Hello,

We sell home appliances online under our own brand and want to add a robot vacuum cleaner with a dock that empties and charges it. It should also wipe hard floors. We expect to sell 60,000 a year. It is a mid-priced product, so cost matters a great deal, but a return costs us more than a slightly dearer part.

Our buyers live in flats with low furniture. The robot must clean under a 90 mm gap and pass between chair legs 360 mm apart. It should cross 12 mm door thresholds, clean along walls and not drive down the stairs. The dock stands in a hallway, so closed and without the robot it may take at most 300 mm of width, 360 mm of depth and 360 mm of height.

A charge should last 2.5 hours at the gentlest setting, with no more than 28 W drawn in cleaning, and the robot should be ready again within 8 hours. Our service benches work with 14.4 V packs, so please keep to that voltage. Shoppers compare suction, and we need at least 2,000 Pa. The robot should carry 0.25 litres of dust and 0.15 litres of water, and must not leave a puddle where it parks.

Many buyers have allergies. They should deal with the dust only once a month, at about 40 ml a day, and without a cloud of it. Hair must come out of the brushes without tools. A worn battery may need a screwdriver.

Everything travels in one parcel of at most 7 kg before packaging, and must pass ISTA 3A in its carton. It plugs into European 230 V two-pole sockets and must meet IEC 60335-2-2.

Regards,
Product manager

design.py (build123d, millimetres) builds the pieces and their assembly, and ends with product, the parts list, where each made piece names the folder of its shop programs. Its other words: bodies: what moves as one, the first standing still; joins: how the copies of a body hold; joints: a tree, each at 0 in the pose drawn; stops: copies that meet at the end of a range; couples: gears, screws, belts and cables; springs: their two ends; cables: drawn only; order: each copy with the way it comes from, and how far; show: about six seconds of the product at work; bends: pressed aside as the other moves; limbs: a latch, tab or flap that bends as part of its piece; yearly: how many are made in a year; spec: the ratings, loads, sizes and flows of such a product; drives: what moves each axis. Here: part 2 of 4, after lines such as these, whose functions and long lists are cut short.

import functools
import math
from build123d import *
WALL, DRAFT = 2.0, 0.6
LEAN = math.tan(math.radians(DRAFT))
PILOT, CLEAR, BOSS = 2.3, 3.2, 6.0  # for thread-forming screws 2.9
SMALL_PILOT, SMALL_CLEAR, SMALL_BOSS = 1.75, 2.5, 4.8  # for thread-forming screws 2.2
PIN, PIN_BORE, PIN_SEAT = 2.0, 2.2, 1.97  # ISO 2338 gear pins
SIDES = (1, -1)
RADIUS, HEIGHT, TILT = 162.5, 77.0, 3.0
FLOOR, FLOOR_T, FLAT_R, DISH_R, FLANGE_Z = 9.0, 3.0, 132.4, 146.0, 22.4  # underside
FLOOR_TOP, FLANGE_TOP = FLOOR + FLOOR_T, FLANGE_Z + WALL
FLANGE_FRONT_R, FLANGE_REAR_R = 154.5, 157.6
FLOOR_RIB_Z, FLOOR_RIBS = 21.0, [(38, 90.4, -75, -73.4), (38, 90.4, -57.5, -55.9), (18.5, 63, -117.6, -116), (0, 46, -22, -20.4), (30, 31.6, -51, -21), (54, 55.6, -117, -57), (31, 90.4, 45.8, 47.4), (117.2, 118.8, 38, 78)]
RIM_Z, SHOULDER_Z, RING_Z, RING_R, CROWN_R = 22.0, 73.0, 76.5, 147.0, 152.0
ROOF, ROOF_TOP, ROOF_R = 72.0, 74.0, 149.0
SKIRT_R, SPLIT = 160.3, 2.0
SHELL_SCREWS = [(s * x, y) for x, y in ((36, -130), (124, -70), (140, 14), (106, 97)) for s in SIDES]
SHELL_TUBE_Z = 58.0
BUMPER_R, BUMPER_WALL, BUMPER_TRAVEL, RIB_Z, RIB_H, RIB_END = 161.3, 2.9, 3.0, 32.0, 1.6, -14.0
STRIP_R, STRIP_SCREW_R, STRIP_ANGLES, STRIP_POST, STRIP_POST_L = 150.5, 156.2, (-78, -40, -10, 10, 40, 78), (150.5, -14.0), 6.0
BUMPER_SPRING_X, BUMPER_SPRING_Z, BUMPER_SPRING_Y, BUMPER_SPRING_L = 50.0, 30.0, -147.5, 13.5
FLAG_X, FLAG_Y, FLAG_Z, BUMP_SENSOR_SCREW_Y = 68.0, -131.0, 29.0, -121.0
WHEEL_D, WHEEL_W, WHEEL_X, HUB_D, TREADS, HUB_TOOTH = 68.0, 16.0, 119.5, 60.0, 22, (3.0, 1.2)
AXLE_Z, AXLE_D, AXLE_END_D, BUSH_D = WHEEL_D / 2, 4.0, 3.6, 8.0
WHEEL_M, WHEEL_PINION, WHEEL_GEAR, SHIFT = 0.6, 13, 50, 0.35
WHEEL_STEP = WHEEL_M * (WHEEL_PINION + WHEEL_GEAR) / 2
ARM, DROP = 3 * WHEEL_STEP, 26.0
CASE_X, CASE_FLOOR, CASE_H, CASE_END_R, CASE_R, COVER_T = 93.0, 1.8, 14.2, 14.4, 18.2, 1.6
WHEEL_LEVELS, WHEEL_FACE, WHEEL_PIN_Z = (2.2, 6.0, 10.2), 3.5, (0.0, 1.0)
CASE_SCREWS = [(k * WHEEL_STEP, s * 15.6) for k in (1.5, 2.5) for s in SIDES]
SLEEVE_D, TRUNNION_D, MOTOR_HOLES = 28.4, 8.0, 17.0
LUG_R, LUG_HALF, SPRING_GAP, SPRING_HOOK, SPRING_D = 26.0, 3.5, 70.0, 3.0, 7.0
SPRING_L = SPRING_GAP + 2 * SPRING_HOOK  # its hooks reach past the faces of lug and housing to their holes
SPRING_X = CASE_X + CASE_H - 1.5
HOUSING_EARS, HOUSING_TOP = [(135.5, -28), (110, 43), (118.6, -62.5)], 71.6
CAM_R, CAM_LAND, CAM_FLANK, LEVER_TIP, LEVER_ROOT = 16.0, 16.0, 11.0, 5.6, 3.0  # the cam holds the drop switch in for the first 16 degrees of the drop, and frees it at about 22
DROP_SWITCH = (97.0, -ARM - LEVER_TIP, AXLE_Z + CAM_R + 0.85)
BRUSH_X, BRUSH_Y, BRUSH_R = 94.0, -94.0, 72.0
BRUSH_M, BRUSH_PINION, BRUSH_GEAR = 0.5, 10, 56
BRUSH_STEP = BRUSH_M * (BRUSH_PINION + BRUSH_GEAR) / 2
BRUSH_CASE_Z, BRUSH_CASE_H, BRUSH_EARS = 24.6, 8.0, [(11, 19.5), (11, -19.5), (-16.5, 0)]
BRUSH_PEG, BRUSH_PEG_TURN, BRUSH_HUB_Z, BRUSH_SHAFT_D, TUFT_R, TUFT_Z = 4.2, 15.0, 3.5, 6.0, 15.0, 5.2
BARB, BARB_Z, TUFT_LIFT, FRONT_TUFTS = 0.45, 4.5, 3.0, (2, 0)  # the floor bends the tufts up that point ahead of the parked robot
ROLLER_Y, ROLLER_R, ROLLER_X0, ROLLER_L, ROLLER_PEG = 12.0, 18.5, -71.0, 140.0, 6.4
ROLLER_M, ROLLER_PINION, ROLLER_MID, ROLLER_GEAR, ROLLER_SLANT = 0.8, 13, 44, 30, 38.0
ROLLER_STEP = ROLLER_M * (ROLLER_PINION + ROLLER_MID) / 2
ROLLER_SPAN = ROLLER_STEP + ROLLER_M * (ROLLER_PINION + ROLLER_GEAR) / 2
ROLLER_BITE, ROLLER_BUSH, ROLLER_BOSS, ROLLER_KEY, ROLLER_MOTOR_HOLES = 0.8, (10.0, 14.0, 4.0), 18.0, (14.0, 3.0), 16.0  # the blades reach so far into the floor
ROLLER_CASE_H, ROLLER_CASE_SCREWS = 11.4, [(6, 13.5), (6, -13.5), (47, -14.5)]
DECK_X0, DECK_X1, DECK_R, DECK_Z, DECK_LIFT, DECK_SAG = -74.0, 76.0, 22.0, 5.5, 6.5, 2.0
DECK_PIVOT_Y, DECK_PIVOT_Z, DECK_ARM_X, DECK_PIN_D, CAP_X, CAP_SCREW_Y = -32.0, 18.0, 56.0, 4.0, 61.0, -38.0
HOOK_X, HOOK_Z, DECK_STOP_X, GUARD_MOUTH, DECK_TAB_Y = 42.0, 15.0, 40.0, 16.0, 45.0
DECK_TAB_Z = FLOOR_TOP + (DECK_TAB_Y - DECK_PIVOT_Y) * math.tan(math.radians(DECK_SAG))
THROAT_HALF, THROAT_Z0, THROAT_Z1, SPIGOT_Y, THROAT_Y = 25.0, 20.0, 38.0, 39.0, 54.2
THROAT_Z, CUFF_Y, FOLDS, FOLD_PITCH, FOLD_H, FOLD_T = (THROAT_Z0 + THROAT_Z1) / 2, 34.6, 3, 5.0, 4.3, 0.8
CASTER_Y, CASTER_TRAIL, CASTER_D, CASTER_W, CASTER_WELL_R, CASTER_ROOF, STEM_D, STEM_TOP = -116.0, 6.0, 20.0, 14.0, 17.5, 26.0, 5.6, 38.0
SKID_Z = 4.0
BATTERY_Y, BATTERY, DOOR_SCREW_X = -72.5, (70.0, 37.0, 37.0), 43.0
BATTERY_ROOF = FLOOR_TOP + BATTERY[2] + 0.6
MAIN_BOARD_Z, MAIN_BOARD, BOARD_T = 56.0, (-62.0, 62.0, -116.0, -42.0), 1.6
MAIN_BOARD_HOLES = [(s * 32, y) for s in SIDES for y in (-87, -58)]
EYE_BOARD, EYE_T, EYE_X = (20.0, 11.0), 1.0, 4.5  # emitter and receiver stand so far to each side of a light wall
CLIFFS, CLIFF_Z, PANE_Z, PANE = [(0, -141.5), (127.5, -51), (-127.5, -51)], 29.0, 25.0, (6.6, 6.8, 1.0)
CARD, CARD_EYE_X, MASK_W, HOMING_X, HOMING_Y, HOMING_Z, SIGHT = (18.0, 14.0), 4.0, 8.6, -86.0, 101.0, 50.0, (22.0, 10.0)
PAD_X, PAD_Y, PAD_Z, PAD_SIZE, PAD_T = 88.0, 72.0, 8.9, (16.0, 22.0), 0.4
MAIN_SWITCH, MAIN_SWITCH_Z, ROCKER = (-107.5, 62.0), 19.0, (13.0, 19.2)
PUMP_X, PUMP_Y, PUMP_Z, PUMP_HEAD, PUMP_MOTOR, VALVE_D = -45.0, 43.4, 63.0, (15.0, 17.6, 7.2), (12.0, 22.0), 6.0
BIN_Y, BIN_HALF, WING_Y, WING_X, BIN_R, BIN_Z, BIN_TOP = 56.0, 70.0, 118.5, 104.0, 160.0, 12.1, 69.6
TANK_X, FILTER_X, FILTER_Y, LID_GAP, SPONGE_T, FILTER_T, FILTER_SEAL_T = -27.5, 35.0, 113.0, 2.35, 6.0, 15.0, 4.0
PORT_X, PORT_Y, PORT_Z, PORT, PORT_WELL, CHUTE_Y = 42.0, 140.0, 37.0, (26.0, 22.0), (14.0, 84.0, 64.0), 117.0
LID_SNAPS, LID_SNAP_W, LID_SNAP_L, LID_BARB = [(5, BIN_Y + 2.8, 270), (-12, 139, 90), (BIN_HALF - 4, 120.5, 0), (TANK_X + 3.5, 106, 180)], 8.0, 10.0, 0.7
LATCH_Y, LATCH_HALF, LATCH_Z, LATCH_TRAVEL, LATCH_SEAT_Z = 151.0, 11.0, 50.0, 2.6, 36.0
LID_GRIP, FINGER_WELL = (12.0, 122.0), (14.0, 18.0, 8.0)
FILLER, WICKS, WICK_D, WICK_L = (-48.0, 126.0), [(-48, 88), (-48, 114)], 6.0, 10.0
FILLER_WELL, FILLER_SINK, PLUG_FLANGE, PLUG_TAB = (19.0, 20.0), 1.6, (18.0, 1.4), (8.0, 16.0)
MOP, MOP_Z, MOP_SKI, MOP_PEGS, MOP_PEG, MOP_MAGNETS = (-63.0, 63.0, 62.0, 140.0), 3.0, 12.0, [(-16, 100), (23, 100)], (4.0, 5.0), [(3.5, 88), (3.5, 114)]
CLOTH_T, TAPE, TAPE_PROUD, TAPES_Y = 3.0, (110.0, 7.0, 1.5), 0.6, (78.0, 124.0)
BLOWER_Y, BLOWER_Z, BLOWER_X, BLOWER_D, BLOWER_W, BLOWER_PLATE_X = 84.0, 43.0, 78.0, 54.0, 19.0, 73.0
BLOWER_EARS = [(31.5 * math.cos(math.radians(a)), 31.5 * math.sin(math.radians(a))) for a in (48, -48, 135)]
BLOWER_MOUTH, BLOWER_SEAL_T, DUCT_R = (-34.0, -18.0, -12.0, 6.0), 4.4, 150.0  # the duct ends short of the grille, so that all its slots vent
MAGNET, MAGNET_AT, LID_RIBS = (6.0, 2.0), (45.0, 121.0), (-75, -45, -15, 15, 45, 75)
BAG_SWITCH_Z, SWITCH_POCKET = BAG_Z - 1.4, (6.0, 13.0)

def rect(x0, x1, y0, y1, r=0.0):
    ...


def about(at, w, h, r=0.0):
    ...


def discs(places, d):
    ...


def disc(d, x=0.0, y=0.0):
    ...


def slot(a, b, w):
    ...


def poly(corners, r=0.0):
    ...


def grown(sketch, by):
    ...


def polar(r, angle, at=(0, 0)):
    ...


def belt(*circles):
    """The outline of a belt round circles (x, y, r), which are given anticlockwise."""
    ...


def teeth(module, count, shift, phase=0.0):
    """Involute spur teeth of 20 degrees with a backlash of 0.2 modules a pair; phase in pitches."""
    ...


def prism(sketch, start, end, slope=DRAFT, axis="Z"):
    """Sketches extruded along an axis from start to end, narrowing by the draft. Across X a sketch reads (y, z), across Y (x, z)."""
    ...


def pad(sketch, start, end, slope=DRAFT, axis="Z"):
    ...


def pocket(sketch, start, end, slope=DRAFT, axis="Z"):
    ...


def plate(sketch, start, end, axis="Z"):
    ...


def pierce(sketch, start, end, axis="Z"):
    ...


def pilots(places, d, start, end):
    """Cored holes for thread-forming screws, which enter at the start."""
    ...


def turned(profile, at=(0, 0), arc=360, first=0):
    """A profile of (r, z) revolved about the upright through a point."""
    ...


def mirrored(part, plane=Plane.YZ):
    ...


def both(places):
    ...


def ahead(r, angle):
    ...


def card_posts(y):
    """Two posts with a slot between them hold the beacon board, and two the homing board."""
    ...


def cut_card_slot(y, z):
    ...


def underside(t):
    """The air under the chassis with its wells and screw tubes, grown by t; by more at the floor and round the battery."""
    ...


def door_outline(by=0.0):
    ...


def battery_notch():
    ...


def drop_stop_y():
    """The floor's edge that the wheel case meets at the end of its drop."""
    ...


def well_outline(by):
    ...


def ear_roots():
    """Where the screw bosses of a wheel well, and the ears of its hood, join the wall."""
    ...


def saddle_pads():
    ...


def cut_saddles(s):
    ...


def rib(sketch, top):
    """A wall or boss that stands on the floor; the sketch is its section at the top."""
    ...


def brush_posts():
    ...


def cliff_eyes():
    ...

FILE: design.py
def make_chassis():
    bay, plate_x = BIN_HALF + 1.2, BLOWER_PLATE_X + WALL / 2
    with BuildPart() as chassis:
        plate(disc(2 * FLANGE_FRONT_R) + (disc(2 * FLANGE_REAR_R) & rect(-170, 170, SPLIT + 1, 170)), FLOOR, HEIGHT)
        add(underside(WALL), mode=Mode.INTERSECT)
        add(underside(0), mode=Mode.SUBTRACT)
        side = [rib(well_outline(1.8) - well_outline(0), AXLE_Z), *(rib(s, AXLE_Z) for s in saddle_pads()), *(rib(disc(BOSS, *p), AXLE_Z) for p in HOUSING_EARS),
                *(rib(disc(BOSS, *p), BRUSH_CASE_Z + BRUSH_CASE_H - WALL) for p in brush_posts()[:3]), rib(disc(SMALL_BOSS, FLAG_X, BUMP_SENSOR_SCREW_Y), FLAG_Z),
                rib(about((CAP_X, DECK_PIVOT_Y), 3.6, DECK_PIN_D + 5), DECK_PIVOT_Z + 2.2), rib(disc(BOSS, CAP_X, CAP_SCREW_Y), DECK_PIVOT_Z + 2.2),
                rib(rect(bay + 0.5, 152, WING_Y - 3, WING_Y - 1.6) & disc(2 * FLANGE_REAR_R - 3), ROOF - 0.4)]
        seat = BUMPER_SPRING_Y + BUMPER_SPRING_L
        side += [rib(about((BUMPER_SPRING_X, seat + 0.9), 10, 1.6), BUMPER_SPRING_Z + 4), *(rib(about((BUMPER_SPRING_X + s * 4.3, seat - 2), 1.4, 6), BUMPER_SPRING_Z + 3) for s in SIDES)]
        side += [rib(rect(*span), FLOOR_RIB_Z) for span in FLOOR_RIBS]
        side += [rib(about(((x + u) / 2, (y + v) / 2), abs(x - u) or BOSS - 1, abs(y - v) or BOSS - 1), AXLE_Z) for (x, y), (u, v) in zip(HOUSING_EARS, ear_roots())]
        add(side + [s.mirror(Plane.YZ) for s in side])
        add([rib(rect(-bay - 1, -BIN_HALF - 0.05, y - 0.7, y + 0.7), 45) for y in (BLOWER_Y - 20, BLOWER_Y + 20)])  # hold the bin against the blower's seal
        walls = rect(-bay - 1.9, bay - 4, BIN_Y - 5, BIN_Y - 3.6) + rect(-bay - 1.9, -bay - 0.5, BIN_Y - 5, WING_Y - 1.6)
        add([rib(walls, ROOF - 0.4), rib(rect(bay - 5, bay + 5.2, BIN_Y - 5, BIN_Y - 3.6) + rect(bay + 0.2, bay + 1.4, BIN_Y - 5, WING_Y - 1.6), 20)])
        add(rib(about((plate_x + 1.8, BLOWER_Y - 8), 1.2, 36), 17))
        pad([about(p, EYE_BOARD[0] + 2.6, EYE_BOARD[1] + 2.6, 2.3) for p in CLIFFS], PANE_Z - 1, CLIFF_Z + EYE_T)  # heads of the drop sensors
        add([rib(post, HOMING_Z + CARD[1] / 2) for post in (*card_posts(HOMING_Y - EYE_T / 2), about((-bay - 3, HOMING_Y - EYE_T / 2), 4, 3.4))])
        half, under = PUMP_HEAD[0] / 2 + 0.25, PUMP_Z - PUMP_HEAD[1] / 2
        cradle = [rect(PUMP_X + s * half, PUMP_X + s * (half + 1.2), PUMP_Y - 1.5, BIN_Y - 4) + rect(PUMP_X + s * (half - 1.4), PUMP_X + s * (half + 1), PUMP_Y - 1.5, PUMP_Y - 0.3) for s in SIDES]
        add([*(rib(cheek, PUMP_Z + 4) for cheek in cradle), rib(rect(PUMP_X - 0.6, PUMP_X + 0.6, PUMP_Y, BIN_Y - 4), under)])  # cradle of the air pump
        plate(discs(both([(DOOR_SCREW_X, BATTERY_Y)]), BOSS), FLOOR_TOP + 1, FLOOR_TOP + WALL)
        pad(discs(both([(DOOR_SCREW_X, BATTERY_Y)]), BOSS), FLOOR_TOP + WALL, FLOOR_TOP + 8)
        pad(discs(MAIN_BOARD_HOLES, BOSS), BATTERY_ROOF + 1, MAIN_BOARD_Z)
        pad(disc(STEM_D + 4.4, 0, CASTER_Y), CASTER_ROOF + 1, STEM_TOP - 0.3)
        # openings: wheels, brush deck, bin, sensors, leads and the bumper's guides
        stop = drop_stop_y()
        pierce(door_outline(0.3), FLOOR, FLOOR_TOP)
        for s in SIDES:
            pierce(poly([(s * x, y) for x, y in [(92, stop), (110.4, stop), (110.4, -40.5), (129, -40.5), (129, 36.5), (92, 36.5)]], 1), FLOOR - 1, FLOOR_TOP + 6)
            cut_saddles(s)
            pierce(slot((DECK_PIVOT_Y, DECK_PIVOT_Z), (DECK_PIVOT_Y, DECK_PIVOT_Z + 6), DECK_PIN_D + 0.3), s * (CAP_X - 3), s * (CAP_X + 3), "X")
        pierce(rect(-89.2, 83, -17, 41, 2), FLOOR - 1, FLOOR_TOP + 1)
        pierce(poly([(-64.5, BIN_Y + 5), (64.5, BIN_Y + 5), (64.5, 108), (bay - 0.4, 108), (bay - 0.4, WING_Y - 0.8), (150, WING_Y - 0.8), (150, 170), (-150, 170), (-150, WING_Y - 0.8), (0.4 - bay, WING_Y - 0.8),
                     (0.4 - bay, 108), (-64.5, 108)]), FLOOR - 1, FLANGE_TOP + 1)
        pocket(rect(-THROAT_HALF - 3.4, THROAT_HALF + 3.4, BIN_Y - 7, BIN_Y - 1), ROOF, THROAT_Z0 - 2.4)
        pocket(about((HOMING_X, WING_Y - 2), MASK_W + 2 * (ROOF - HOMING_Z) * LEAN, 8), ROOF, HOMING_Z - 4)
        cut_card_slot(HOMING_Y - EYE_T / 2, HOMING_Z)
        pocket(about((PUMP_X, BIN_Y - 4), 4, 4), ROOF, PUMP_Z - 2)
        pierce([about(p, EYE_BOARD[0] + 0.3, EYE_BOARD[1] + 0.3, 1) for p in CLIFFS], CLIFF_Z, CLIFF_Z + EYE_T)
        pocket([about(p, PANE[0] + 0.25, PANE[1] + 0.25, 0.5) for p in cliff_eyes()], CLIFF_Z, PANE_Z)
        pierce([about(p, PANE[0] - 1.2, PANE[1] - 1.2, 0.5) for p in cliff_eyes()], PANE_Z, PANE_Z - WALL)
        pierce(discs(both([(BRUSH_X, BRUSH_Y)]), 10.2) + discs(both([(PAD_X, PAD_Y - PAD_SIZE[1] / 2 - 0.6)]), 6), FLOOR - 1, FLOOR_TOP + 6)
        pierce([about(p, PAD_SIZE[0] + 0.3, PAD_SIZE[1] + 0.3, 2) for p in both([(PAD_X, PAD_Y)])], FLOOR, PAD_Z + PAD_T)
        pierce(about(MAIN_SWITCH, *ROCKER), MAIN_SWITCH_Z, MAIN_SWITCH_Z + WALL)
        pocket(disc(STEM_D + 0.36, 0, CASTER_Y), CASTER_ROOF - 1, STEM_TOP)
        add(battery_notch(), mode=Mode.SUBTRACT)
        notches = [slot(p, (p[0], p[1] + BUMPER_TRAVEL), SMALL_BOSS + 0.5) + belt((*p, SMALL_BOSS / 2 + 0.3), (p[0], p[1] - 30, SMALL_BOSS / 2 + 0.9)) for p in (ahead(STRIP_SCREW_R, a) for a in STRIP_ANGLES)]
        pierce(notches + [about((x, y + BUMPER_TRAVEL / 2), 3.5, STRIP_POST_L + 0.04 + BUMPER_TRAVEL, 1.2) for x, y in both([STRIP_POST])], FLANGE_Z - 1, FLANGE_TOP + 1)
        # screw holes
        pierce(discs(SHELL_SCREWS, CLEAR), SHELL_TUBE_Z - 3, SHELL_TUBE_Z + 1)
        pilots(both(HOUSING_EARS), PILOT, AXLE_Z, AXLE_Z - 15)
        pilots(brush_posts(), PILOT, BRUSH_CASE_Z + BRUSH_CASE_H - WALL, FLOOR_TOP + 3)
        pilots(both([(CAP_X, CAP_SCREW_Y)]), PILOT, DECK_PIVOT_Z + 2.2, FLOOR_TOP - 0.4)
        pilots(both([(FLAG_X, BUMP_SENSOR_SCREW_Y)]), SMALL_PILOT, FLAG_Z, FLAG_Z - 9)
        pilots(both([(DOOR_SCREW_X, BATTERY_Y)]), PILOT, FLOOR_TOP, FLOOR_TOP + 9)
        pilots(MAIN_BOARD_HOLES, SMALL_PILOT, MAIN_BOARD_Z, BATTERY_ROOF + 0.9)
    return chassis.part


def make_battery_door():
    with BuildPart() as door:
        plate(door_outline(), FLOOR, FLOOR_TOP)
        pierce(discs(both([(DOOR_SCREW_X, BATTERY_Y)]), CLEAR), FLOOR, FLOOR_TOP)
    return door.part


def make_cliff_window():
    """Emitter and receiver have a pane each, with a black wall between them."""
    with BuildPart() as window:
        plate(about((0, 0), *PANE[:2], 0.6), 0, PANE[2])
    return window.part


def make_charging_pad():
    bend = 2 * PAD_T
    with BuildPart() as contact:
        plate(about((0, 0), *PAD_SIZE, 2), 0, PAD_T)
        y = -PAD_SIZE[1] / 2
        lug = (disc(2 * (bend + PAD_T), y, bend + PAD_T) - disc(2 * bend, y, bend + PAD_T)) & rect(y - 3, y, 0, bend + PAD_T)
        plate(lug + rect(y - bend - PAD_T, y - bend, bend + PAD_T, 5.5), -1.5, 1.5, "X")
    return contact.part


# ================================================================ wheel modules: x along the arm, z outward along the axes
def spur(module, count, shift, z0, z1, phase=0.0):
    plate(teeth(module, count, shift, phase), z0, z1)


def wheel_case_outline(by=0.0):
    return belt((0, 0, CASE_END_R + by), (WHEEL_STEP, 0, CASE_R + by)) + slot((WHEEL_STEP, 0), (ARM, 0), 2 * (CASE_R + by))


def motor_seat(boss_d, screw_d, apart=MOTOR_HOLES):
    pierce(disc(boss_d) + discs([(0, s * apart / 2) for s in SIDES], screw_d), -1, CASE_FLOOR + 1)


def bush_seat(mouth, bottom):
    r, way = BUSH_D / 2 - 0.03, math.copysign(1, bottom - mouth)
    add(turned([(0, mouth), (r + 0.3, mouth), (r, mouth + 1.2 * way), (r, bottom), (0, bottom)], (ARM, 0)), mode=Mode.SUBTRACT)


def make_wheel_case():
    pins = [(k * WHEEL_STEP, 0) for k in (1, 2)]
    with BuildPart() as case:
        pad(wheel_case_outline(), CASE_H, 0, 1)
        cam = disc(2 * CAM_R) & poly([(0, 0), polar(20, 70), polar(20, 90 + CAM_LAND)])
        pad(cam + poly([(0, 0), polar(CAM_R, 90 + CAM_LAND), polar(CASE_END_R - 0.2, 90 + CAM_LAND + CAM_FLANK)]), CASE_H, 0, 1)
        lug = [(LUG_HALF + 4, CASE_END_R - 2.5), (LUG_HALF, LUG_R - 4), (LUG_HALF, LUG_R + 4.5)]
        plate(poly([*lug, *((-x, y) for x, y in lug[::-1])], 1), CASE_H - 3, CASE_H)
        pocket(wheel_case_outline(-1.8), CASE_H, CASE_FLOOR, 1)
        pad(disc(SLEEVE_D - 0.3) - disc(24.8), 0, -5.5, 1)
        add(prism(discs(CASE_SCREWS, SMALL_BOSS - 0.3), CASE_H, 1, -DRAFT))
        for pin, level in zip(pins, WHEEL_LEVELS):
            pad(disc(5.4, *pin), 1, level - 0.15)
        pad(disc(11.4, ARM), 1, 5.6)
        bush_seat(5.6, 1.6)
        plate(disc(5.4, *pins[0]), -1, 0)
        for pin, foot in zip(pins, WHEEL_PIN_Z):
            pierce(disc(PIN_SEAT, *pin), foot, 7)
        pilots(CASE_SCREWS, SMALL_PILOT, CASE_H, CASE_H - 9)
        pierce(disc(2.2, 0.4, LUG_R), 0, CASE_H)
        motor_seat(6.5, CLEAR)
    return case.part


def make_right_wheel_case():
    return mirrored(make_wheel_case(), Plane.XZ)


def make_wheel_cover():
    top, pins = CASE_H + COVER_T, [(k * WHEEL_STEP, 0) for k in (1, 2)]
    with BuildPart() as cover:
        plate(wheel_case_outline(), CASE_H, top)
        plate(disc(TRUNNION_D + 4), top, top + 1.9)  # thrust collar
        pad(disc(TRUNNION_D + 0.1), top, top + 6)
        pad(disc(11.4, ARM), top, CASE_H + 5.4)
        plate(discs(pins, 5), top, top + 1)
        pad(disc(5, WHEEL_STEP), CASE_H, WHEEL_LEVELS[2] + 0.2)
        pocket(disc(TRUNNION_D - 3.2), CASE_H, top + 4.4)
        bush_seat(CASE_H, CASE_H + 4)
        pierce(disc(AXLE_D + 0.8, ARM) + discs(CASE_SCREWS, SMALL_CLEAR), CASE_H, top + 6)
        pierce(discs(pins, PIN + 0.06), WHEEL_LEVELS[2], top - 0.4)
    return cover.part


def make_wheel_pinion():
    with BuildPart() as pinion:
        spur(WHEEL_M, WHEEL_PINION, SHIFT, 0, WHEEL_FACE + 0.2)
        pierce(disc(1.94), 0, 4)
    return pinion.part


def compound(module, big, small, big_z, small_z):
    spur(module, big, -SHIFT, *big_z, 0.5)
    spur(module, small, SHIFT, *small_z)
    pierce(disc(PIN_BORE), -1, 10)


def lighten(inner_d, outer_d, z0, z1, depth):
    pierce(disc(outer_d) - disc(inner_d), z0, z0 + depth)
    pierce(disc(outer_d) - disc(inner_d), z1, z1 - depth)


def make_wheel_gear():
    with BuildPart() as gear:
        compound(WHEEL_M, WHEEL_GEAR, WHEEL_PINION, (0, WHEEL_FACE), (WHEEL_FACE, 8))
        lighten(10.5, 24.5, 0, WHEEL_FACE, 0.8)
    return gear.part


def make_axle_gear():
    with BuildPart() as gear:
        spur(WHEEL_M, WHEEL_GEAR, -SHIFT, 0, WHEEL_FACE + 0.3, 0.5)
        lighten(9, 24.5, 0, WHEEL_FACE + 0.3, 0.9)
        plate(disc(6.2), -0.4, 0)
        pierce(disc(AXLE_D - 0.06), -1, 4)
    return gear.part


AXLE_START, AXLE_SHOULDER, AXLE_END = 1.7, 20.0, 31.0


def axle_profile():
    r, end = AXLE_D / 2 - 0.02, AXLE_END_D / 2
    return [(0, AXLE_START), (r - 0.3, AXLE_START), (r, AXLE_START + 0.3), (r, AXLE_SHOULDER - 0.4), (end, AXLE_SHOULDER), (end, AXLE_END - 0.4), (end - 0.3, AXLE_END), (0, AXLE_END)]


def make_axle():
    with BuildPart() as axle:
        add(turned(axle_profile()))
    return axle.part


def hub_teeth(side):
    """The teeth on one half of the rim. They drive the tyre, and the two rows keep it from creeping off either way."""
    width, height = HUB_TOOTH
    return [Rot(0, 0, 360 / TREADS * (k - side / 4)) * rect(HUB_D / 2 - 1, HUB_D / 2 + height, -width / 2, width / 2) for k in range(0, TREADS, 2)]


def make_wheel_hub():
    half, r, seat = WHEEL_W / 2, HUB_D / 2, AXLE_SHOULDER + CASE_X - WHEEL_X
    with BuildPart() as hub:
        add(turned([(AXLE_END_D / 2 - 0.025, seat + 0.4), (AXLE_END_D / 2 + 0.3, seat), (4, seat), (4.1, -1), (r - 2, -1), (r - 1.8, -half), (r - 0.1, -half), (r, 0), (r - 0.1, half), (r - 1.8, half), (r - 2, 1),
                    (4.1, 1), (4, half), (2.3, half), (2.2, half - 3), (AXLE_END_D / 2 - 0.025, half - 3)]))
        pad([Rot(0, 0, 60 * k) * rect(3.5, r - 1.5, -0.7, 0.7) for k in range(6)], 1, half - 3.5)
        for s in SIDES:
            pad(hub_teeth(s), 0, s * half)
    return hub.part


def make_tyre():
    """Moulded over the hub."""
    half, pitch, r = WHEEL_W / 2, 360 / TREADS, HUB_D / 2
    with BuildPart() as tyre:
        add(turned([(r - 0.1, -half), (WHEEL_D / 2 - 0.1, -half), (WHEEL_D / 2, 0), (WHEEL_D / 2 - 0.1, half), (r - 0.1, half), (r, 0)]))
        for s in SIDES:
            pocket([Rot(0, 0, pitch * (k + s / 4)) * rect(WHEEL_D / 2 - 1.5, WHEEL_D / 2 + 1, -1.6, 1.6) for k in range(TREADS)], s * half, 0)
            pocket(hub_teeth(s), 0, s * half)
    return tyre.part


def switch_notch():
    return rect(88, DROP_SWITCH[0] + 2.4, DROP_SWITCH[1] - 6.3, DROP_SWITCH[1] + 6.3, 0.6)


def spring_window():
    return rect(SPRING_X - 4.2, SPRING_X + 4.2, -ARM - 8, 35.8, 1)

def make_wheel_housing():
    """The hood over a wheel module: it closes both saddles, and holds the upper stop and the drop switch. The spring is hooked on through the window in its roof."""
    under, hook, (sx, sy, sz) = HOUSING_TOP - 1.8, -ARM + LUG_HALF + SPRING_GAP - 0.1, DROP_SWITCH
    with BuildPart() as hood:
        pad(well_outline(1.8), AXLE_Z, HOUSING_TOP)
        pad(saddle_pads()[1], AXLE_Z, AXLE_Z + 7)
        pad(saddle_pads()[0], AXLE_Z, AXLE_Z + SLEEVE_D / 2 + 3)
        plate([slot(ear, root, BOSS + 1.4) for ear, root in zip(HOUSING_EARS, ear_roots())], AXLE_Z, AXLE_Z + WALL)
        pocket(well_outline(0), AXLE_Z, under)
        cut_saddles(1)
        pad(rect(SPRING_X - 6, SPRING_X + 3.5, hook, 37.6), under + 0.5, AXLE_Z + LUG_R - 1.5)
        pocket(spring_window(), HOUSING_TOP, AXLE_Z + LUG_R + 1.5)
        pierce(disc(2.2, SPRING_X, hook + 3.1), AXLE_Z + LUG_R - 1.5, AXLE_Z + LUG_R + 1.5)  # for the spring's hook
        pad(rect(90.8, 100, -1, 1), under + 0.5, AXLE_Z + CASE_R - 0.05)
        pad(rect(90.8, sx + 4.6, sy - 8.2, sy + 8.2, 0.6), under + 0.5, sz + 1.5)
        pierce(about((sx, sy), *SWITCH_POCKET), sz, sz + 6.5)
        pierce(about((sx, sy), 3, 11.3), sz + 6, sz + 9)
        pocket(switch_notch(), HOUSING_TOP, sz + 8)
        pierce(discs(HOUSING_EARS, CLEAR), AXLE_Z, AXLE_Z + WALL)
    return hood.part


def make_right_wheel_housing():
    return mirrored(make_wheel_housing())


def make_wheel_spring():
    """Its hooks take the upright lug at one end and the housing's level shelf at the other."""
    with BuildPart() as spring:
        plate(disc(SPRING_D) - disc(SPRING_D - 1.8), 0, SPRING_L)
        pierce(about((0, 0), 3, 2 * SPRING_D), 0, SPRING_HOOK)
        pierce(about((0, 0), 2 * SPRING_D, 3), SPRING_L - SPRING_HOOK, SPRING_L)
    return spring.part


# ================================================================ side brushes: origin under the motor, x toward the brush
def brush_case_outline(by=0.0):
    return belt((0, 0, 13 + by), (BRUSH_STEP, 0, 16.6 + by)) + slot((BRUSH_STEP, 0), (2 * BRUSH_STEP, 0), 2 * (16.6 + by))


def brush_ears():
    return [slot((x, y), (x if y else 0, 0), 7) for x, y in BRUSH_EARS]


def make_brush_case():
    with BuildPart() as case:
        pad(brush_case_outline(), BRUSH_CASE_H, 0, 1)
        plate(brush_ears(), BRUSH_CASE_H - WALL, BRUSH_CASE_H)
        pocket(brush_case_outline(-1.6), BRUSH_CASE_H, 1.5, 1)
        pad(disc(10, 2 * BRUSH_STEP), 0, FLOOR + 0.4 - BRUSH_CASE_Z)
        plate(disc(5, BRUSH_STEP), -3, 0)
        pocket(disc(BRUSH_SHAFT_D + 0.3, 2 * BRUSH_STEP), 1.7, -20)
        pierce(disc(PIN - 0.02, BRUSH_STEP), -2, 2)
        pierce(discs(BRUSH_EARS, CLEAR), 0, BRUSH_CASE_H)
    return case.part


def make_brush_cover():
    with BuildPart() as cover:
        plate(brush_case_outline() + brush_ears(), BRUSH_CASE_H, BRUSH_CASE_H + COVER_T)
        pierce(discs(BRUSH_EARS, CLEAR) + disc(6.5) + discs([(0, s * MOTOR_HOLES / 2) for s in SIDES], 2.2) + disc(2.8, 2 * BRUSH_STEP), 0, 12)
        plate(disc(4.8, BRUSH_STEP), BRUSH_CASE_H + COVER_T, BRUSH_CASE_H + 3.4)  # keeps the gear's pin in
        pierce(disc(PIN + 0.06, BRUSH_STEP), BRUSH_CASE_H, BRUSH_CASE_H + 2.2)
    return cover.part


def make_brush_pinion():
    with BuildPart() as pinion:
        spur(BRUSH_M, BRUSH_PINION, SHIFT, 4.6, 7.6)
        pierce(disc(1.94), 0, 9)
    return pinion.part


def make_brush_gear():
    with BuildPart() as gear:
        compound(BRUSH_M, BRUSH_GEAR, BRUSH_PINION, (5.1, 7.7), (1.7, 5.1))
        pierce(disc(23) - disc(6), 7.7, 7)  # the gate's mark lies in this recess
    return gear.part


def make_brush_spindle():
    shoulder, tip, barb, flat = FLOOR - 0.4 - BRUSH_CASE_Z, BRUSH_HUB_Z - 0.2 - BRUSH_CASE_Z, BARB_Z - BRUSH_CASE_Z, BRUSH_PEG / 2
    with BuildPart() as spindle:
        spur(BRUSH_M, BRUSH_GEAR, -SHIFT, 1.7, 4.7, 0.5 - BRUSH_PEG_TURN * BRUSH_GEAR / 360)
        pad(disc(BRUSH_SHAFT_D + 0.05), 1.7, shoulder)
        plate(about((0, 0), BRUSH_PEG, BRUSH_PEG, 0.6), shoulder, tip)
        plate(poly([(-flat, tip), (flat, tip), (flat + BARB, barb), (flat, barb + BARB), (-flat, barb + BARB), (-flat - BARB, barb)]), -1.2, 1.2, "Y")
        pocket(about((0, 0), 1.4, 8), tip, tip + 8)
        pad(disc(3.8), 4.7, BRUSH_CASE_H - 0.15)
        plate(disc(2.6), BRUSH_CASE_H - 0.15, BRUSH_CASE_H + COVER_T)
        pocket(disc(2.4), tip, 2.5)
    return spindle.part


def make_side_brush():
    z0, z1 = BRUSH_HUB_Z, FLOOR - 0.6
    with BuildPart() as brush:
        pad(disc(20) + [Rot(0, 0, 120 * k) * rect(0, TUFT_R + 9, -3.2, 3.2, 1) for k in range(3)], z1, z0)
        pocket(disc(16.6) - disc(9), z1, z0 + 1.8)
        pierce(about((0, 0), BRUSH_PEG + 0.1, BRUSH_PEG + 0.1, 0.6), z0, z1)
        pierce(about((0, 0), 5.6, 5.6, 1), z0, BARB_Z + BARB)
        pocket([Rot(0, 0, 120 * k) * rect(TUFT_R - 4, TUFT_R + 11, -1.55, 1.55) for k in range(3)], z1, TUFT_Z)
    return brush.part


def make_tuft(tip=0.05):
    with BuildPart() as tuft:
        plate(poly([(TUFT_R - 3.5, TUFT_Z), (TUFT_R + 9.5, TUFT_Z), (BRUSH_R, tip), (BRUSH_R, tip + 1.4), (TUFT_R + 9.5, TUFT_Z + 2.4), (TUFT_R - 3.5, TUFT_Z + 2.4)]), -5, 5, "Y")
        fan = poly([(0, -1.5), (TUFT_R + 9.5, -1.5), (BRUSH_R, -4.5), (BRUSH_R, 4.5), (TUFT_R + 9.5, 1.5), (0, 1.5)])
        add(prism(fan, 0, 10, 0), mode=Mode.INTERSECT)
        pierce([poly([(TUFT_R + 16, y / 3), (BRUSH_R + 1, y - 0.3), (BRUSH_R + 1, y + 0.3)]) for y in (-2.4, 0, 2.4)], 0, 10)
    return tuft.part


# ================================================================ roller and brush deck
def hood_section(by):
    r, drop = DECK_R + by, ROLLER_R - DECK_Z + (by < 0)
    return (disc(2 * r, ROLLER_Y, ROLLER_R) & rect(-20, 50, ROLLER_R, 50)) + poly([(ROLLER_Y - r, ROLLER_R), (ROLLER_Y + r, ROLLER_R), (ROLLER_Y + r + drop * LEAN, ROLLER_R - drop), (ROLLER_Y - r - drop * LEAN, ROLLER_R - drop)])


def deck_room(by):
    return prism(hood_section(by), DECK_X0, DECK_X1, 0, "X") & prism(rect(DECK_X0 - by - 0.4 * (by < 0), DECK_X1 + by + 0.2, -40, 60), 0, 50) if by else prism(hood_section(0), DECK_X0, DECK_X1, 0, "X")


def throat_section(by=0.0):
    return rect(-THROAT_HALF - by, THROAT_HALF + by, THROAT_Z0 - by, THROAT_Z1 + by, 8.5 + by)


def gear_case_seat():
    """The holes for the gear case's boss, and for the peg that clocks it."""
    return disc(ROLLER_BOSS + 0.1, ROLLER_Y, ROLLER_R) + disc(ROLLER_KEY[1] + 0.1, *polar(ROLLER_KEY[0], 180 - ROLLER_SLANT, (ROLLER_Y, ROLLER_R)))


def spigot_root(y0, y1):
    return prism(rect(-THROAT_HALF - 1.4, THROAT_HALF + 1.4, y0, y1), DECK_Z, THROAT_Z)


def make_brush_deck():
    with BuildPart() as deck:
        add(deck_room(0))
        add(prism(rect(DECK_X0 - 5, DECK_X1, -40, 60), DECK_Z, 50), mode=Mode.INTERSECT)
        plate(throat_section(0), ROLLER_Y + 8, SPIGOT_Y, "Y")
        pad(throat_section(0.9), CUFF_Y + 2.6, SPIGOT_Y, 20, "Y")  # the throat's cuff sits behind this lip
        root = poly([(ROLLER_Y + 8, DECK_Z), (CUFF_Y - 0.4, DECK_Z), (CUFF_Y - 0.15, THROAT_Z), (ROLLER_Y + 8, THROAT_Z)])
        add(prism(root, -30, 30, 0, "X") & spigot_root(0, SPIGOT_Y))
        for s in SIDES:
            arm = belt((DECK_PIVOT_Y, DECK_PIVOT_Z, 4.5), (ROLLER_Y - DECK_R + 2, DECK_PIVOT_Z + 2.5, 7))
            thickness = [prism(about((s * DECK_ARM_X, -20), 3.4, 44), DECK_PIVOT_Z, DECK_PIVOT_Z + way * 12) for way in SIDES]
            add(prism(arm, s * (DECK_ARM_X - 3), s * (DECK_ARM_X + 3), 0, "X") & (thickness[0] + thickness[1]))
            plate(disc(DECK_PIN_D + 2.4, DECK_PIVOT_Y, DECK_PIVOT_Z), s * DECK_ARM_X, s * (CAP_X - 2.2), "X")
            plate(disc(DECK_PIN_D, DECK_PIVOT_Y, DECK_PIVOT_Z), s * DECK_ARM_X, s * (CAP_X + 2.5), "X")
            plate(rect(s * 59, s * 69, ROLLER_Y + DECK_R - 2, DECK_TAB_Y, 1.5), DECK_TAB_Z, DECK_TAB_Z + 2.4)  # meets the chassis when the robot is lifted
            pad([about((s * HOOK_X, ROLLER_Y + way * DECK_R), 10, 3.4) for way in SIDES], DECK_Z, HOOK_Z + 0.9)  # ledges for the guard's latches, which a pull springs off their slopes
            pierce([poly([(ROLLER_Y + way * (DECK_R + y), HOOK_Z + z) for y, z in ((0.15, 0.9), (2.05, -1), (2.05, 0.9))]) for way in SIDES], s * HOOK_X - 5.1, s * HOOK_X + 5.1, "X")
        add(deck_room(-WALL), mode=Mode.SUBTRACT)
        pocket(throat_section(-1.7), SPIGOT_Y, ROLLER_Y, DRAFT, "Y")
        pierce(gear_case_seat(), DECK_X0, DECK_X0 + 3, "X")
        pocket(rect(DECK_X1 - 4, DECK_X1 + 2, ROLLER_Y - 5.4, ROLLER_Y + 5.4), DECK_Z, ROLLER_R + 5.1)
    return deck.part


def barb_windows():
    return prism([about((s * HOOK_X, ROLLER_Y + way * (DECK_R + 0.9)), 9.4, 2.4) for s in SIDES for way in SIDES], DECK_Z - WALL, HOOK_Z + 0.05, 0.9)


def make_roller_guard():
    z0, edge = DECK_Z - WALL, DECK_R + 1.9
    with BuildPart() as guard:
        plate(rect(DECK_X0 + 0.4, DECK_X1 + 2.6, ROLLER_Y - edge - 1.6, ROLLER_Y + edge + 1.6, 2), z0, DECK_Z)
        pierce(rect(ROLLER_X0 - 0.6, ROLLER_X0 + ROLLER_L + 1, ROLLER_Y - GUARD_MOUTH, ROLLER_Y + GUARD_MOUTH, 2), z0, DECK_Z)
        for x, way in ((s * HOOK_X, w) for s in SIDES for w in SIDES):
            latch = poly([(ROLLER_Y + way * y, z) for y, z in ((edge - 0.85, DECK_Z), (edge + 1.6, DECK_Z), (edge + 1.3, HOOK_Z + 2.6), (edge + 0.3, HOOK_Z + 2.6), (edge - 0.85, HOOK_Z + 0.6))])
            add(prism(latch, x - 5, x + 5, 0, "X") & prism(about((x, ROLLER_Y), 8, 70), DECK_Z, 25))
        add(barb_windows(), mode=Mode.SUBTRACT)
        pad(about((DECK_X1 + 1.4, ROLLER_Y), 2, 12), DECK_Z, ROLLER_R + 3)  # keeps the end cap in
        pad(about((DECK_X1 - 1, ROLLER_Y), 4, 2), DECK_Z, ROLLER_R - 5.1)
        plate([about((DECK_X1 - 3.1, ROLLER_Y + s * 16), 2, 4) for s in SIDES], DECK_Z, DECK_Z + 2.5)  # locating lugs
        skid = poly([(ROLLER_Y - edge, z0), (ROLLER_Y - 4, 0), (ROLLER_Y + 4, 0), (ROLLER_Y + edge, z0)])  # the deck rides on the floor on two skids
        add(prism(skid, DECK_X0, DECK_X1, 0, "X") & Compound(prism([about((x, ROLLER_Y), 1.6, 60) for x in (DECK_X0 + 1.4, DECK_X1 - 3)], z0, -1)))
    return guard.part


def make_guard_lip():
    with BuildPart() as lip:
        plate(rect(ROLLER_X0 + 1.6, ROLLER_X0 + ROLLER_L - 1.2, 0.1, DECK_Z, 0.5), 0, 1)
    return lip.part


def roller_case_outline(by=0.0):
    return belt((0, 0, 13.6 + by), (ROLLER_STEP, 0, 21 + by)) + belt((ROLLER_STEP, 0, 21 + by), (ROLLER_SPAN, 0, 15.3 + by))


def roller_lid_outline():
    return roller_case_outline() + slot(ROLLER_CASE_SCREWS[2], (ROLLER_SPAN, 0), SMALL_BOSS + 0.6)


def make_roller_case():
    with BuildPart() as case:
        pad(roller_lid_outline(), ROLLER_CASE_H, 0)
        pocket(roller_case_outline(-1.8), ROLLER_CASE_H, CASE_FLOOR)
        add(prism(discs(ROLLER_CASE_SCREWS[:2], SMALL_BOSS - 0.3), ROLLER_CASE_H, 1, -DRAFT))
        pad(disc(ROLLER_BOSS, ROLLER_SPAN), 0, -2.8)
        pad(disc(ROLLER_KEY[1], ROLLER_SPAN - ROLLER_KEY[0]), 0, -1.9)
        pad(disc(ROLLER_BOSS, ROLLER_SPAN), 1, ROLLER_BUSH[2])
        plate(disc(5.4, ROLLER_STEP), 1, 3.85)
        pocket(disc(ROLLER_BUSH[1] - 0.01, ROLLER_SPAN), ROLLER_BUSH[2], 0)
        pocket(disc(ROLLER_BUSH[0] + 2, ROLLER_SPAN), 0, -3)
        pierce(disc(PIN_SEAT, ROLLER_STEP), 0, 5)
        pilots(ROLLER_CASE_SCREWS, SMALL_PILOT, ROLLER_CASE_H, CASE_FLOOR)
        motor_seat(10.1, 2.7, ROLLER_MOTOR_HOLES)
    return case.part


def make_roller_cover():
    with BuildPart() as cover:
        plate(roller_lid_outline(), ROLLER_CASE_H, ROLLER_CASE_H + COVER_T)
        pierce(discs(ROLLER_CASE_SCREWS, SMALL_CLEAR), 0, 15)
        plate(disc(4.8, ROLLER_STEP), ROLLER_CASE_H + COVER_T, ROLLER_CASE_H + 2.6)  # keeps the gear's pin in
        pierce(disc(PIN + 0.06, ROLLER_STEP), ROLLER_CASE_H, ROLLER_CASE_H + 1.5)
    return cover.part


def make_roller_pinion():
    with BuildPart() as pinion:
        spur(ROLLER_M, ROLLER_PINION, SHIFT, 7.6, 11)
        pierce(disc(2.24), 0, 12)
    return pinion.part


def make_roller_gear():
    with BuildPart() as gear:
        spur(ROLLER_M, ROLLER_MID, -SHIFT, 8.1, 11.2, 0.5)
        spur(ROLLER_M, ROLLER_PINION, SHIFT, 4, 8.1)
        pierce(disc(PIN_BORE), 0, 12)
        pierce(disc(29) - disc(5.4), 11.2, 10.2)
    return gear.part


def make_roller_drive():
    with BuildPart() as gear:
        spur(ROLLER_M, ROLLER_GEAR, -SHIFT, 4.2, 7.8, 0.5)
        pad(disc(ROLLER_BUSH[0] - 0.05), 4.2, DECK_X0 - ROLLER_X0)
        pad(about((0, 0), ROLLER_PEG - 0.15, ROLLER_PEG - 0.15, 0.8), DECK_X0 - ROLLER_X0, -7)
        pocket(disc(6), 7.8, -0.8, 1)
        pocket(disc(2.9), -0.8, -5.4, 1)
    return gear.part


def roller_section():
    return disc(19) - about((0, 0), ROLLER_PEG, ROLLER_PEG, 0.5) - [Rot(0, 0, 90 * k) * rect(5.5, 11, -1.05, 1.05) for k in range(4)]


def make_roller_core():
    with BuildPart() as core:
        plate(roller_section(), 0, ROLLER_L)
    return core.part


def make_roller_blade():
    with BuildPart() as blade:
        plate(rect(5.5, ROLLER_R + ROLLER_BITE, 1, ROLLER_L - 1, 0.5), -1, 1)
    return blade.part


def make_bristle_strip():
    with BuildPart() as strip:
        plate(rect(5.5, ROLLER_R + ROLLER_BITE, 1, ROLLER_L - 1), -1, 1)
        pierce([about((15.5, y), 10, 1.2) for y in range(5, int(ROLLER_L) - 2, 5)], -1, 1)
    return strip.part


def make_roller_journal():
    with BuildPart() as journal:
        plate(about((0, 0), ROLLER_PEG + 0.04, ROLLER_PEG + 0.04, 0.7), -6, 0)
        plate(disc(10), 0, 1.2)
        plate(disc(5), 1.2, 5.4)
        pocket(disc(2.6), -6, 4.2)
    return journal.part


def make_end_cap():
    with BuildPart() as cap:
        pad(about((0, 0), 10.1, 10.1, 1), 1.4, DECK_X1 + 0.2 - ROLLER_X0 - ROLLER_L)
        pierce(disc(5.2), 1.4, 5.6)
    return cap.part


def make_pivot_cap():
    with BuildPart() as cap:
        plate(rect(-2, 2, CAP_SCREW_Y, DECK_PIVOT_Y + 4.5, 1) + disc(BOSS + 0.2, 0, CAP_SCREW_Y), 0, WALL)
        pierce(disc(CLEAR, 0, CAP_SCREW_Y), 0, WALL)
    return cap.part


def make_throat():
    """A bellows of soft rubber, 30 Shore A. Its cuff is stretched over the deck's spigot."""
    bore, neck, folds = -0.25, FOLD_T - 0.25, [CUFF_Y + 1.6 + k * FOLD_PITCH for k in range(FOLDS)]
    outside = [(y + dy, r) for y in folds for dy, r in ((0, neck), (0.4, FOLD_H), (3.4, FOLD_H), (3.8, neck))]
    inside = [(y + dy, r) for y in folds for dy, r in ((0.8, bore), (1.2, FOLD_H - FOLD_T), (2.6, FOLD_H - FOLD_T), (3, bore))]
    cuff, flange = [(CUFF_Y, bore), (CUFF_Y, 1.3), (folds[0] + 0.08, 1.3)], [(BIN_Y - 3.1, neck), (BIN_Y - 3.1, 5), (THROAT_Y, 5), (THROAT_Y, bore)]
    profile = poly([(y, THROAT_Z1 + r) for y, r in (*cuff, *outside[1:], *flange, *inside[::-1])])
    with BuildPart() as throat:
        sweep(Plane.YZ.location * profile, path=(Pos(0, CUFF_Y) * Plane.XZ.location * throat_section()).wire())
    return throat.part


def make_throat_seal():
    with BuildPart() as seal:
        plate(throat_section(5) - throat_section(0), 0, 3.1)
    return seal.part


# ================================================================ caster
def make_caster_fork():
    with BuildPart() as fork:
        plate(disc(2 * CASTER_WELL_R - 3), CASTER_ROOF - 3, CASTER_ROOF - 1)
        plate(disc(STEM_D + 4), CASTER_ROOF - 1, CASTER_ROOF - 0.05)
        pad(disc(STEM_D + 0.1), CASTER_ROOF - 1, STEM_TOP)
        cheek = poly([(-12, CASTER_ROOF - 2), (11, CASTER_ROOF - 2), (CASTER_TRAIL + 3.6, SKID_Z), (-1, SKID_Z), (-11.8, FLOOR + 1)])  # its nose lifts the roller onto a threshold
        for s in SIDES:
            add(prism(cheek, s * 5, s * 12, 0, "X") & prism(about((s * (CASTER_W / 2 + 1.8), 0), 3, 40), CASTER_ROOF - 2, 0))
        pierce(disc(PIN - 0.02, CASTER_TRAIL, CASTER_D / 2), -12, 12, "X")
        pilots([(0, 0)], PILOT, STEM_TOP, CASTER_ROOF - 1.5)
    return fork.part


def make_caster_roller():
    half, r = CASTER_W / 2, CASTER_D / 2
    with BuildPart() as roller:
        quarter = [(PIN_BORE / 2, half), (2.8, half), (2.9, 1), (r - 2.2, 1), (r - 2, half - 0.3), (r - 0.7, half - 0.3), (r - 0.15, half / 2)]
        add(turned([*quarter, (r, 0), *((x, -z) for x, z in quarter[::-1])]))
    return roller.part


# ================================================================ bin and water tank: inside
def bin_plan(inset=0.0):
    return (rect(inset - BIN_HALF, BIN_HALF - inset, BIN_Y + inset, 170, 3.5 - inset) + rect(-WING_X - 5 * inset, WING_X + 5 * inset, WING_Y + inset, 170)) & disc(2 * (BIN_R - inset))


def bin_body(inset):
    with BuildPart() as body:
        pad(bin_plan(inset), BIN_TOP + inset, BIN_Z + inset)
        add(turned([(0, BIN_Z + inset), (141 - 0.3 * inset, BIN_Z + inset), (BIN_R + 1, RIM_Z + 1.17 * inset), (BIN_R + 1, 80), (0, 80)]), mode=Mode.INTERSECT)
        x0, x1, top = PORT_WELL
        pocket(rect(x0 - inset, x1 + inset, PORT_Y - 0.3 - inset, 170, 1 + inset), BIN_Z - 1, top + inset)
        sill = PORT_Z - PORT[1] / 2 - WALL  # the floor rises to the emptying port
        chute = poly([(CHUTE_Y - inset, BIN_Z - 1), (CHUTE_Y - inset, BIN_Z + inset / 2), (PORT_Y - WALL - 0.5, sill + inset), (PORT_Y + 2, sill + inset), (PORT_Y + 2, BIN_Z - 1)])
        add(prism(chute, 0, x1, 0, "X") & prism(rect(x0 + 3 - inset, BIN_HALF - 5 + inset, CHUTE_Y - 5, PORT_Y - WALL - 0.5 + 1.5 * inset), BIN_Z - 1, 30), mode=Mode.SUBTRACT)
    return body.part


def make_bin():
    with BuildPart() as tub:
        add(bin_body(0))
        add(bin_body(WALL), mode=Mode.SUBTRACT)
        inside = bin_body(1)
        walls = [about((TANK_X, 110), 1.3, 110), about((-BIN_HALF + 1.3, 135), 1.3, 36), about((BIN_HALF - 1.3, 135), 1.3, 36), rect(FILTER_X, BIN_HALF, FILTER_Y, FILTER_Y + 1.3),
                 rect(-LATCH_HALF - 2.4, LATCH_HALF + 2.4, LATCH_Y - 6.2, 165) - rect(-LATCH_HALF - 1.1, LATCH_HALF + 1.1, LATCH_Y - 4.9, 166)]
        walls += [about((FILTER_X + 0.65, y), 1.3, 5) for y in (BIN_Y + 3, FILTER_Y - 1)]  # the filters stand between these guides and two ribs
        walls += [rect(FILTER_X + 3.7 + SPONGE_T + FILTER_T + FILTER_SEAL_T, BIN_HALF, y, y + 1.3) for y in (BIN_Y + 8.5, FILTER_Y - 8)]
        walls += [about((TANK_X + 5, y), 10, 1.3) for y in (84, 128)] + [about((BIN_HALF - 6, 128), 10, 1.3)]  # they carry the lid
        add([prism(wall, BIN_TOP, BIN_Z, -DRAFT) & inside for wall in walls])
        add([prism(about((0, LATCH_Y), 1.6, length), top, BIN_Z, -DRAFT) & inside for length, top in ((14, LATCH_SEAT_Z), (4.2, LATCH_SEAT_Z + 4))])  # seat and peg of the latch's spring
        pad(discs(MOP_PEGS, MOP_PEG[0] + 3.6), BIN_Z + 1, BIN_Z + MOP_PEG[1] + 2)
        pocket(discs(MOP_PEGS, MOP_PEG[0] + 0.35), BIN_Z, BIN_Z + MOP_PEG[1] + 0.4)
        pad(discs(MOP_MAGNETS, MAGNET[0] + 3), BIN_Z + 1, BIN_Z + MAGNET[1] + 1.6)
        pierce(discs(MOP_MAGNETS, MAGNET[0] + 0.15), BIN_Z, BIN_Z + MAGNET[1])
        pierce(discs(WICKS, WICK_D - 0.2), BIN_Z, BIN_Z + WALL)
        pocket(rect(-LATCH_HALF + 2, LATCH_HALF - 2, 156, 165), BIN_TOP, LATCH_Z - LATCH_TRAVEL)
        pierce(throat_section(-1), BIN_Y - 1, BIN_Y + 3, "Y")
        pierce(disc(30, BLOWER_Y, BLOWER_Z), BIN_HALF - 3, BIN_HALF + 1, "X")
        pierce(about((PORT_X, PORT_Z), *PORT, 3), PORT_Y - 3, PORT_Y + 1, "Y")
        pierce(disc(VALVE_D, PUMP_X, PUMP_Z), BIN_Y - 1, BIN_Y + 3, "Y")
        pierce(about((HOMING_X, HOMING_Z), *SIGHT, 2), WING_Y - 1, 150, "Y")  # the homing board looks out through the empty wing
    return tub.part


def lid_opening(by=0.0):
    return rect(TANK_X + 3.5 - by, BIN_HALF - 4 + by, BIN_Y + 2.8 - by, 139 + by, 3 + by)


def filler_well(by=0.0):
    """It takes the plug's flange and tab, and a fingertip beyond the tab."""
    width, length = FILLER_WELL
    return slot(FILLER, (FILLER[0], FILLER[1] - length), width + 2 * by)


def make_bin_cover():
    with BuildPart() as cover:
        plate(bin_plan(), BIN_TOP, BIN_TOP + WALL)
        tongue = rect(-BIN_HALF + 2.5, TANK_X - 0.9, BIN_Y + 2.25, 141, 1.5)
        plate(tongue - grown(tongue, -1.2), BIN_TOP - 1.5, BIN_TOP)  # locates it in the tank for welding
        plate(filler_well(WALL), BIN_TOP - FILLER_SINK, BIN_TOP)
        pierce(filler_well(), BIN_TOP + WALL - FILLER_SINK, BIN_TOP + WALL)
        pierce(lid_opening() + disc(14, *FILLER) + about((0, LATCH_Y), 14.6, 3.8), BIN_TOP - FILLER_SINK, BIN_TOP + WALL)
    return cover.part


def lid_snap_places():
    return [Pos(x, y, BIN_TOP) * Rot(0, 0, a) for x, y, a in LID_SNAPS]


def make_bin_lid():
    """Four U-shaped snaps catch under the cover; a pull on the grip springs them off their slopes."""
    back, low = -LID_GAP, -LID_SNAP_L
    bow = poly([(back - 1.2, 0.5), (back - 1.05, low), (-0.25, low), (-0.1, -3), (LID_BARB, -LID_BARB), (0, 0), (back + 1.25, 0), (back + 1.1, low + 1.1), (back + 0.05, low + 1.1), (back - 0.05, 0), (back - 0.05, 0.5)])
    snap = prism(bow, -LID_SNAP_W, LID_SNAP_W, 0, "Y") & prism(about((0, 0), 20, LID_SNAP_W), 0.5, low)
    with BuildPart() as lid:
        plate(lid_opening(-LID_GAP), BIN_TOP, BIN_TOP + WALL)
        width, length, depth = FINGER_WELL
        pad(about(LID_GRIP, 2 * width + 3 * WALL, length + 2 * WALL, 3 + WALL), BIN_TOP, BIN_TOP - depth)
        wells = [about((LID_GRIP[0] + s * (width + WALL) / 2, LID_GRIP[1]), width, length, 3) for s in SIDES]
        pocket(wells, BIN_TOP + WALL, BIN_TOP + WALL - depth)  # finger and thumb pinch the bar between them
        add([at * snap for at in lid_snap_places()])
    return lid.part


def make_bin_lid_seal():
    with BuildPart() as seal:
        plate(lid_opening(0.85) - lid_opening(-LID_GAP), 0, WALL)
    return seal.part


def make_tank_plug():
    """It seals the tank, so that the wicks pass only as much water as the pump lets air in. Its flange stops on the cover, and it is pulled by its tab."""
    with BuildPart() as plug:
        add(turned([(0, -3), (6.6, -3), (7.7, -0.8), (7.7, -0.1), (7.25, 0), (7.25, WALL), (4.5, WALL), (4.4, -1.2), (0, -1.2)]))
        plate(disc(PLUG_FLANGE[0]) + slot((0, 0), (0, -PLUG_TAB[1]), PLUG_TAB[0]) - disc(9), WALL, WALL + PLUG_FLANGE[1])
    return plug.part


def make_latch():
    top = BIN_TOP - 0.02
    with BuildPart() as latch:
        plate(rect(-LATCH_HALF, LATCH_HALF, LATCH_Z, top, 1.5), LATCH_Y - 4, LATCH_Y - 2, "Y")
        pad(rect(-LATCH_HALF, LATCH_HALF, LATCH_Z, top, 1.5), LATCH_Y - 2, LATCH_Y + 5.2, DRAFT, "Y")
        pad(rect(-LATCH_HALF + 2.6, LATCH_HALF - 2.6, LATCH_Z, top - 0.2, 1), LATCH_Y + 5.2, BIN_R - 0.3, DRAFT, "Y")
        pocket(rect(-LATCH_HALF + 4.2, LATCH_HALF - 4.2, LATCH_Z + 2.4, top - 2.2, 1), BIN_R, LATCH_Y - 2, DRAFT, "Y")  # finger well
        pad(rect(-1.1, 1.1, LATCH_Z - 3.5, LATCH_Z + 1), LATCH_Y - 2, LATCH_Y + 2, DRAFT, "Y")  # peg of the spring
        plate(poly([(LATCH_Y - 1.6, top - 1), (LATCH_Y + 1.6, top - 1), (LATCH_Y + 1.6, 73.8), (LATCH_Y + 0.9, 73.8), (LATCH_Y - 1.6, BIN_TOP + WALL)]), -7, 7, "X")  # nose
    return latch.part


def make_emptying_flap():
    with BuildPart() as flap:
        plate(rect(-PORT[0] / 2 - 2, PORT[0] / 2 + 2, -PORT[1] / 2 - 1.7, PORT[1] / 2 + 5.5, 3), 0, 1)
    return flap.part


def make_inlet_flap():
    """The air lifts it; it keeps the dirt in when the blower stops."""
    with BuildPart() as flap:
        plate(rect(-THROAT_HALF - 0.5, THROAT_HALF + 0.5, THROAT_Z0 - 0.5 - THROAT_Z, THROAT_Z1 + 6 - THROAT_Z, 4), 0, 0.8)
    return flap.part


FILTER_SIZE, FILTER_Z = (52.4, 55.4), BIN_Z + WALL + 27.7


def make_filter_holder():
    with BuildPart() as holder:
        plate(about((0, 0), *FILTER_SIZE, 2), 0, 1.8)
        pierce([about((12.4 * (i - 1.5), 16.8 * (k - 1)), 10.4, 14.8, 1) for i in range(4) for k in range(3)], 0, 1.8)
    return holder.part


def make_sponge():
    with BuildPart() as sponge:
        plate(about((0, 0), *FILTER_SIZE, 2), 0, SPONGE_T)
    return sponge.part


def make_filter_seal():
    """Larger than the filters' bay, so that no air passes round the fine filter."""
    with BuildPart() as seal:
        top, bottom, half = 28.4, 27.8, 28.65  # it follows the draft of the bay
        outline = poly([(-bottom, -half), (bottom, -half), (top, half), (-top, half)], 1)
        plate(outline - poly([(3.6 - bottom, 3.6 - half), (bottom - 3.6, 3.6 - half), (top - 3.6, half - 3.6), (3.6 - top, half - 3.6)], 1), 0, FILTER_SEAL_T)
    return seal.part


def make_fine_filter():
    w, h = FILTER_SIZE
    with BuildPart() as cartridge:
        plate(about((0, 0), w, h, 2) - about((0, 0), w - 3, h - 3, 0.5), 0, FILTER_T)
        folds = [(-w / 2 + 1 + k * (w - 2) / 20, 1 + 12 * (k % 2)) for k in range(21)]
        plate(poly([*folds, *((x, z + 1.4) for x, z in folds[::-1])]), -h / 2 + 1, h / 2 - 1, "Y")
    return cartridge.part


def mop_body(inset):
    """The holder's outside, or a face so far inside it. It rises like a ski at both ends."""
    x0, x1, y0, y1 = MOP
    nose = FLOOR + 1 + 1.15 * inset
    ski = poly([(y0 - 1, nose), (y0 + MOP_SKI, MOP_Z + inset), (y1 - MOP_SKI, MOP_Z + inset), (y1 + 1, nose), (y1 + 1, 20), (y0 - 1, 20)])
    with BuildPart() as body:
        pad(rect(x0 + inset, x1 - inset, y0 + inset, y1 - inset, 12 - inset), BIN_Z + inset, MOP_Z)
        add(prism(ski, x0, x1, 0, "X"), mode=Mode.INTERSECT)
        pierce([about((0, y), TAPE[0] + 0.4 + 2 * inset, TAPE[1] + 0.4 + 2 * inset) for y in TAPES_Y], MOP_Z - 1, MOP_Z + TAPE[2] - TAPE_PROUD + inset)
        pocket(discs(MOP_PEGS, 6 + 2 * inset), MOP_Z - 1, BIN_Z - 1.8 + inset)
        pocket(discs(MOP_MAGNETS, 6 + 2 * inset), MOP_Z - 1, BIN_Z - MAGNET[1] - 1.4 + inset * (MAGNET[1] + 1.4) / 1.8)
    return body.part


def make_mop_plate():
    """Two pegs locate it under the bin and two magnets hold it; it is pulled off for dry cleaning."""
    with BuildPart() as tray:
        add(mop_body(0))
        add(mop_body(1.8), mode=Mode.SUBTRACT)
        pad(discs(MOP_PEGS, MOP_PEG[0]), BIN_Z - 0.5, BIN_Z + MOP_PEG[1])
        chamfer(tray.edges().group_by(Axis.Z)[-1], 0.7)
        pierce(discs(MOP_MAGNETS, MAGNET[0] + 0.15), BIN_Z, BIN_Z - MAGNET[1])
        pierce(discs(WICKS, WICK_D + 2), MOP_Z, MOP_Z + 2)  # the wicks drip through onto the cloth
    return tray.part


def make_mop_cloth():
    with BuildPart() as cloth:
        plate(rect(MOP[0], MOP[1], MOP[2] + MOP_SKI - 1, MOP[3] - MOP_SKI + 1, 6), 0, CLOTH_T)
    return cloth.part


# ================================================================ blower mount: z along the blower's axis, origin on the plate
def make_blower_plate():
    reach = BLOWER_X - BLOWER_PLATE_X - 1
    with BuildPart() as wall:
        low, high = FLOOR_TOP - BLOWER_Z, ROOF - 0.2 - BLOWER_Z
        plate(poly([(-31.2, low), (22, low), (30.6, low + 6.5), (30.6, high), (-31.2, high)], 1), 0, WALL)
        pad(discs(BLOWER_EARS, SMALL_BOSS), WALL, reach, 1)
        pad(discs(BLOWER_EARS, 3.9), reach, reach + 4, 1)
        pierce(disc(28), 0, WALL)
        pilots(BLOWER_EARS, SMALL_PILOT, reach + 4, 0)
    return wall.part

def make_blower_seal():
    with BuildPart() as seal:
        plate(disc(42) - disc(30), 0, BLOWER_SEAL_T)
    return seal.part


def make_exhaust_duct():
    y0, y1, z0, z1 = BLOWER_MOUTH
    mouth, start = rect(BLOWER_Y + y0, BLOWER_Y + y1, BLOWER_Z + z0, BLOWER_Z + z1, 2), BLOWER_X + BLOWER_W
    with BuildPart() as duct:
        pad(grown(mouth, 1.7), start, 160, DRAFT, "X")
        pocket(mouth, start, 160, DRAFT, "X")
        add(prism(disc(2 * DUCT_R), 0, 70, 0), mode=Mode.INTERSECT)
    return duct.part
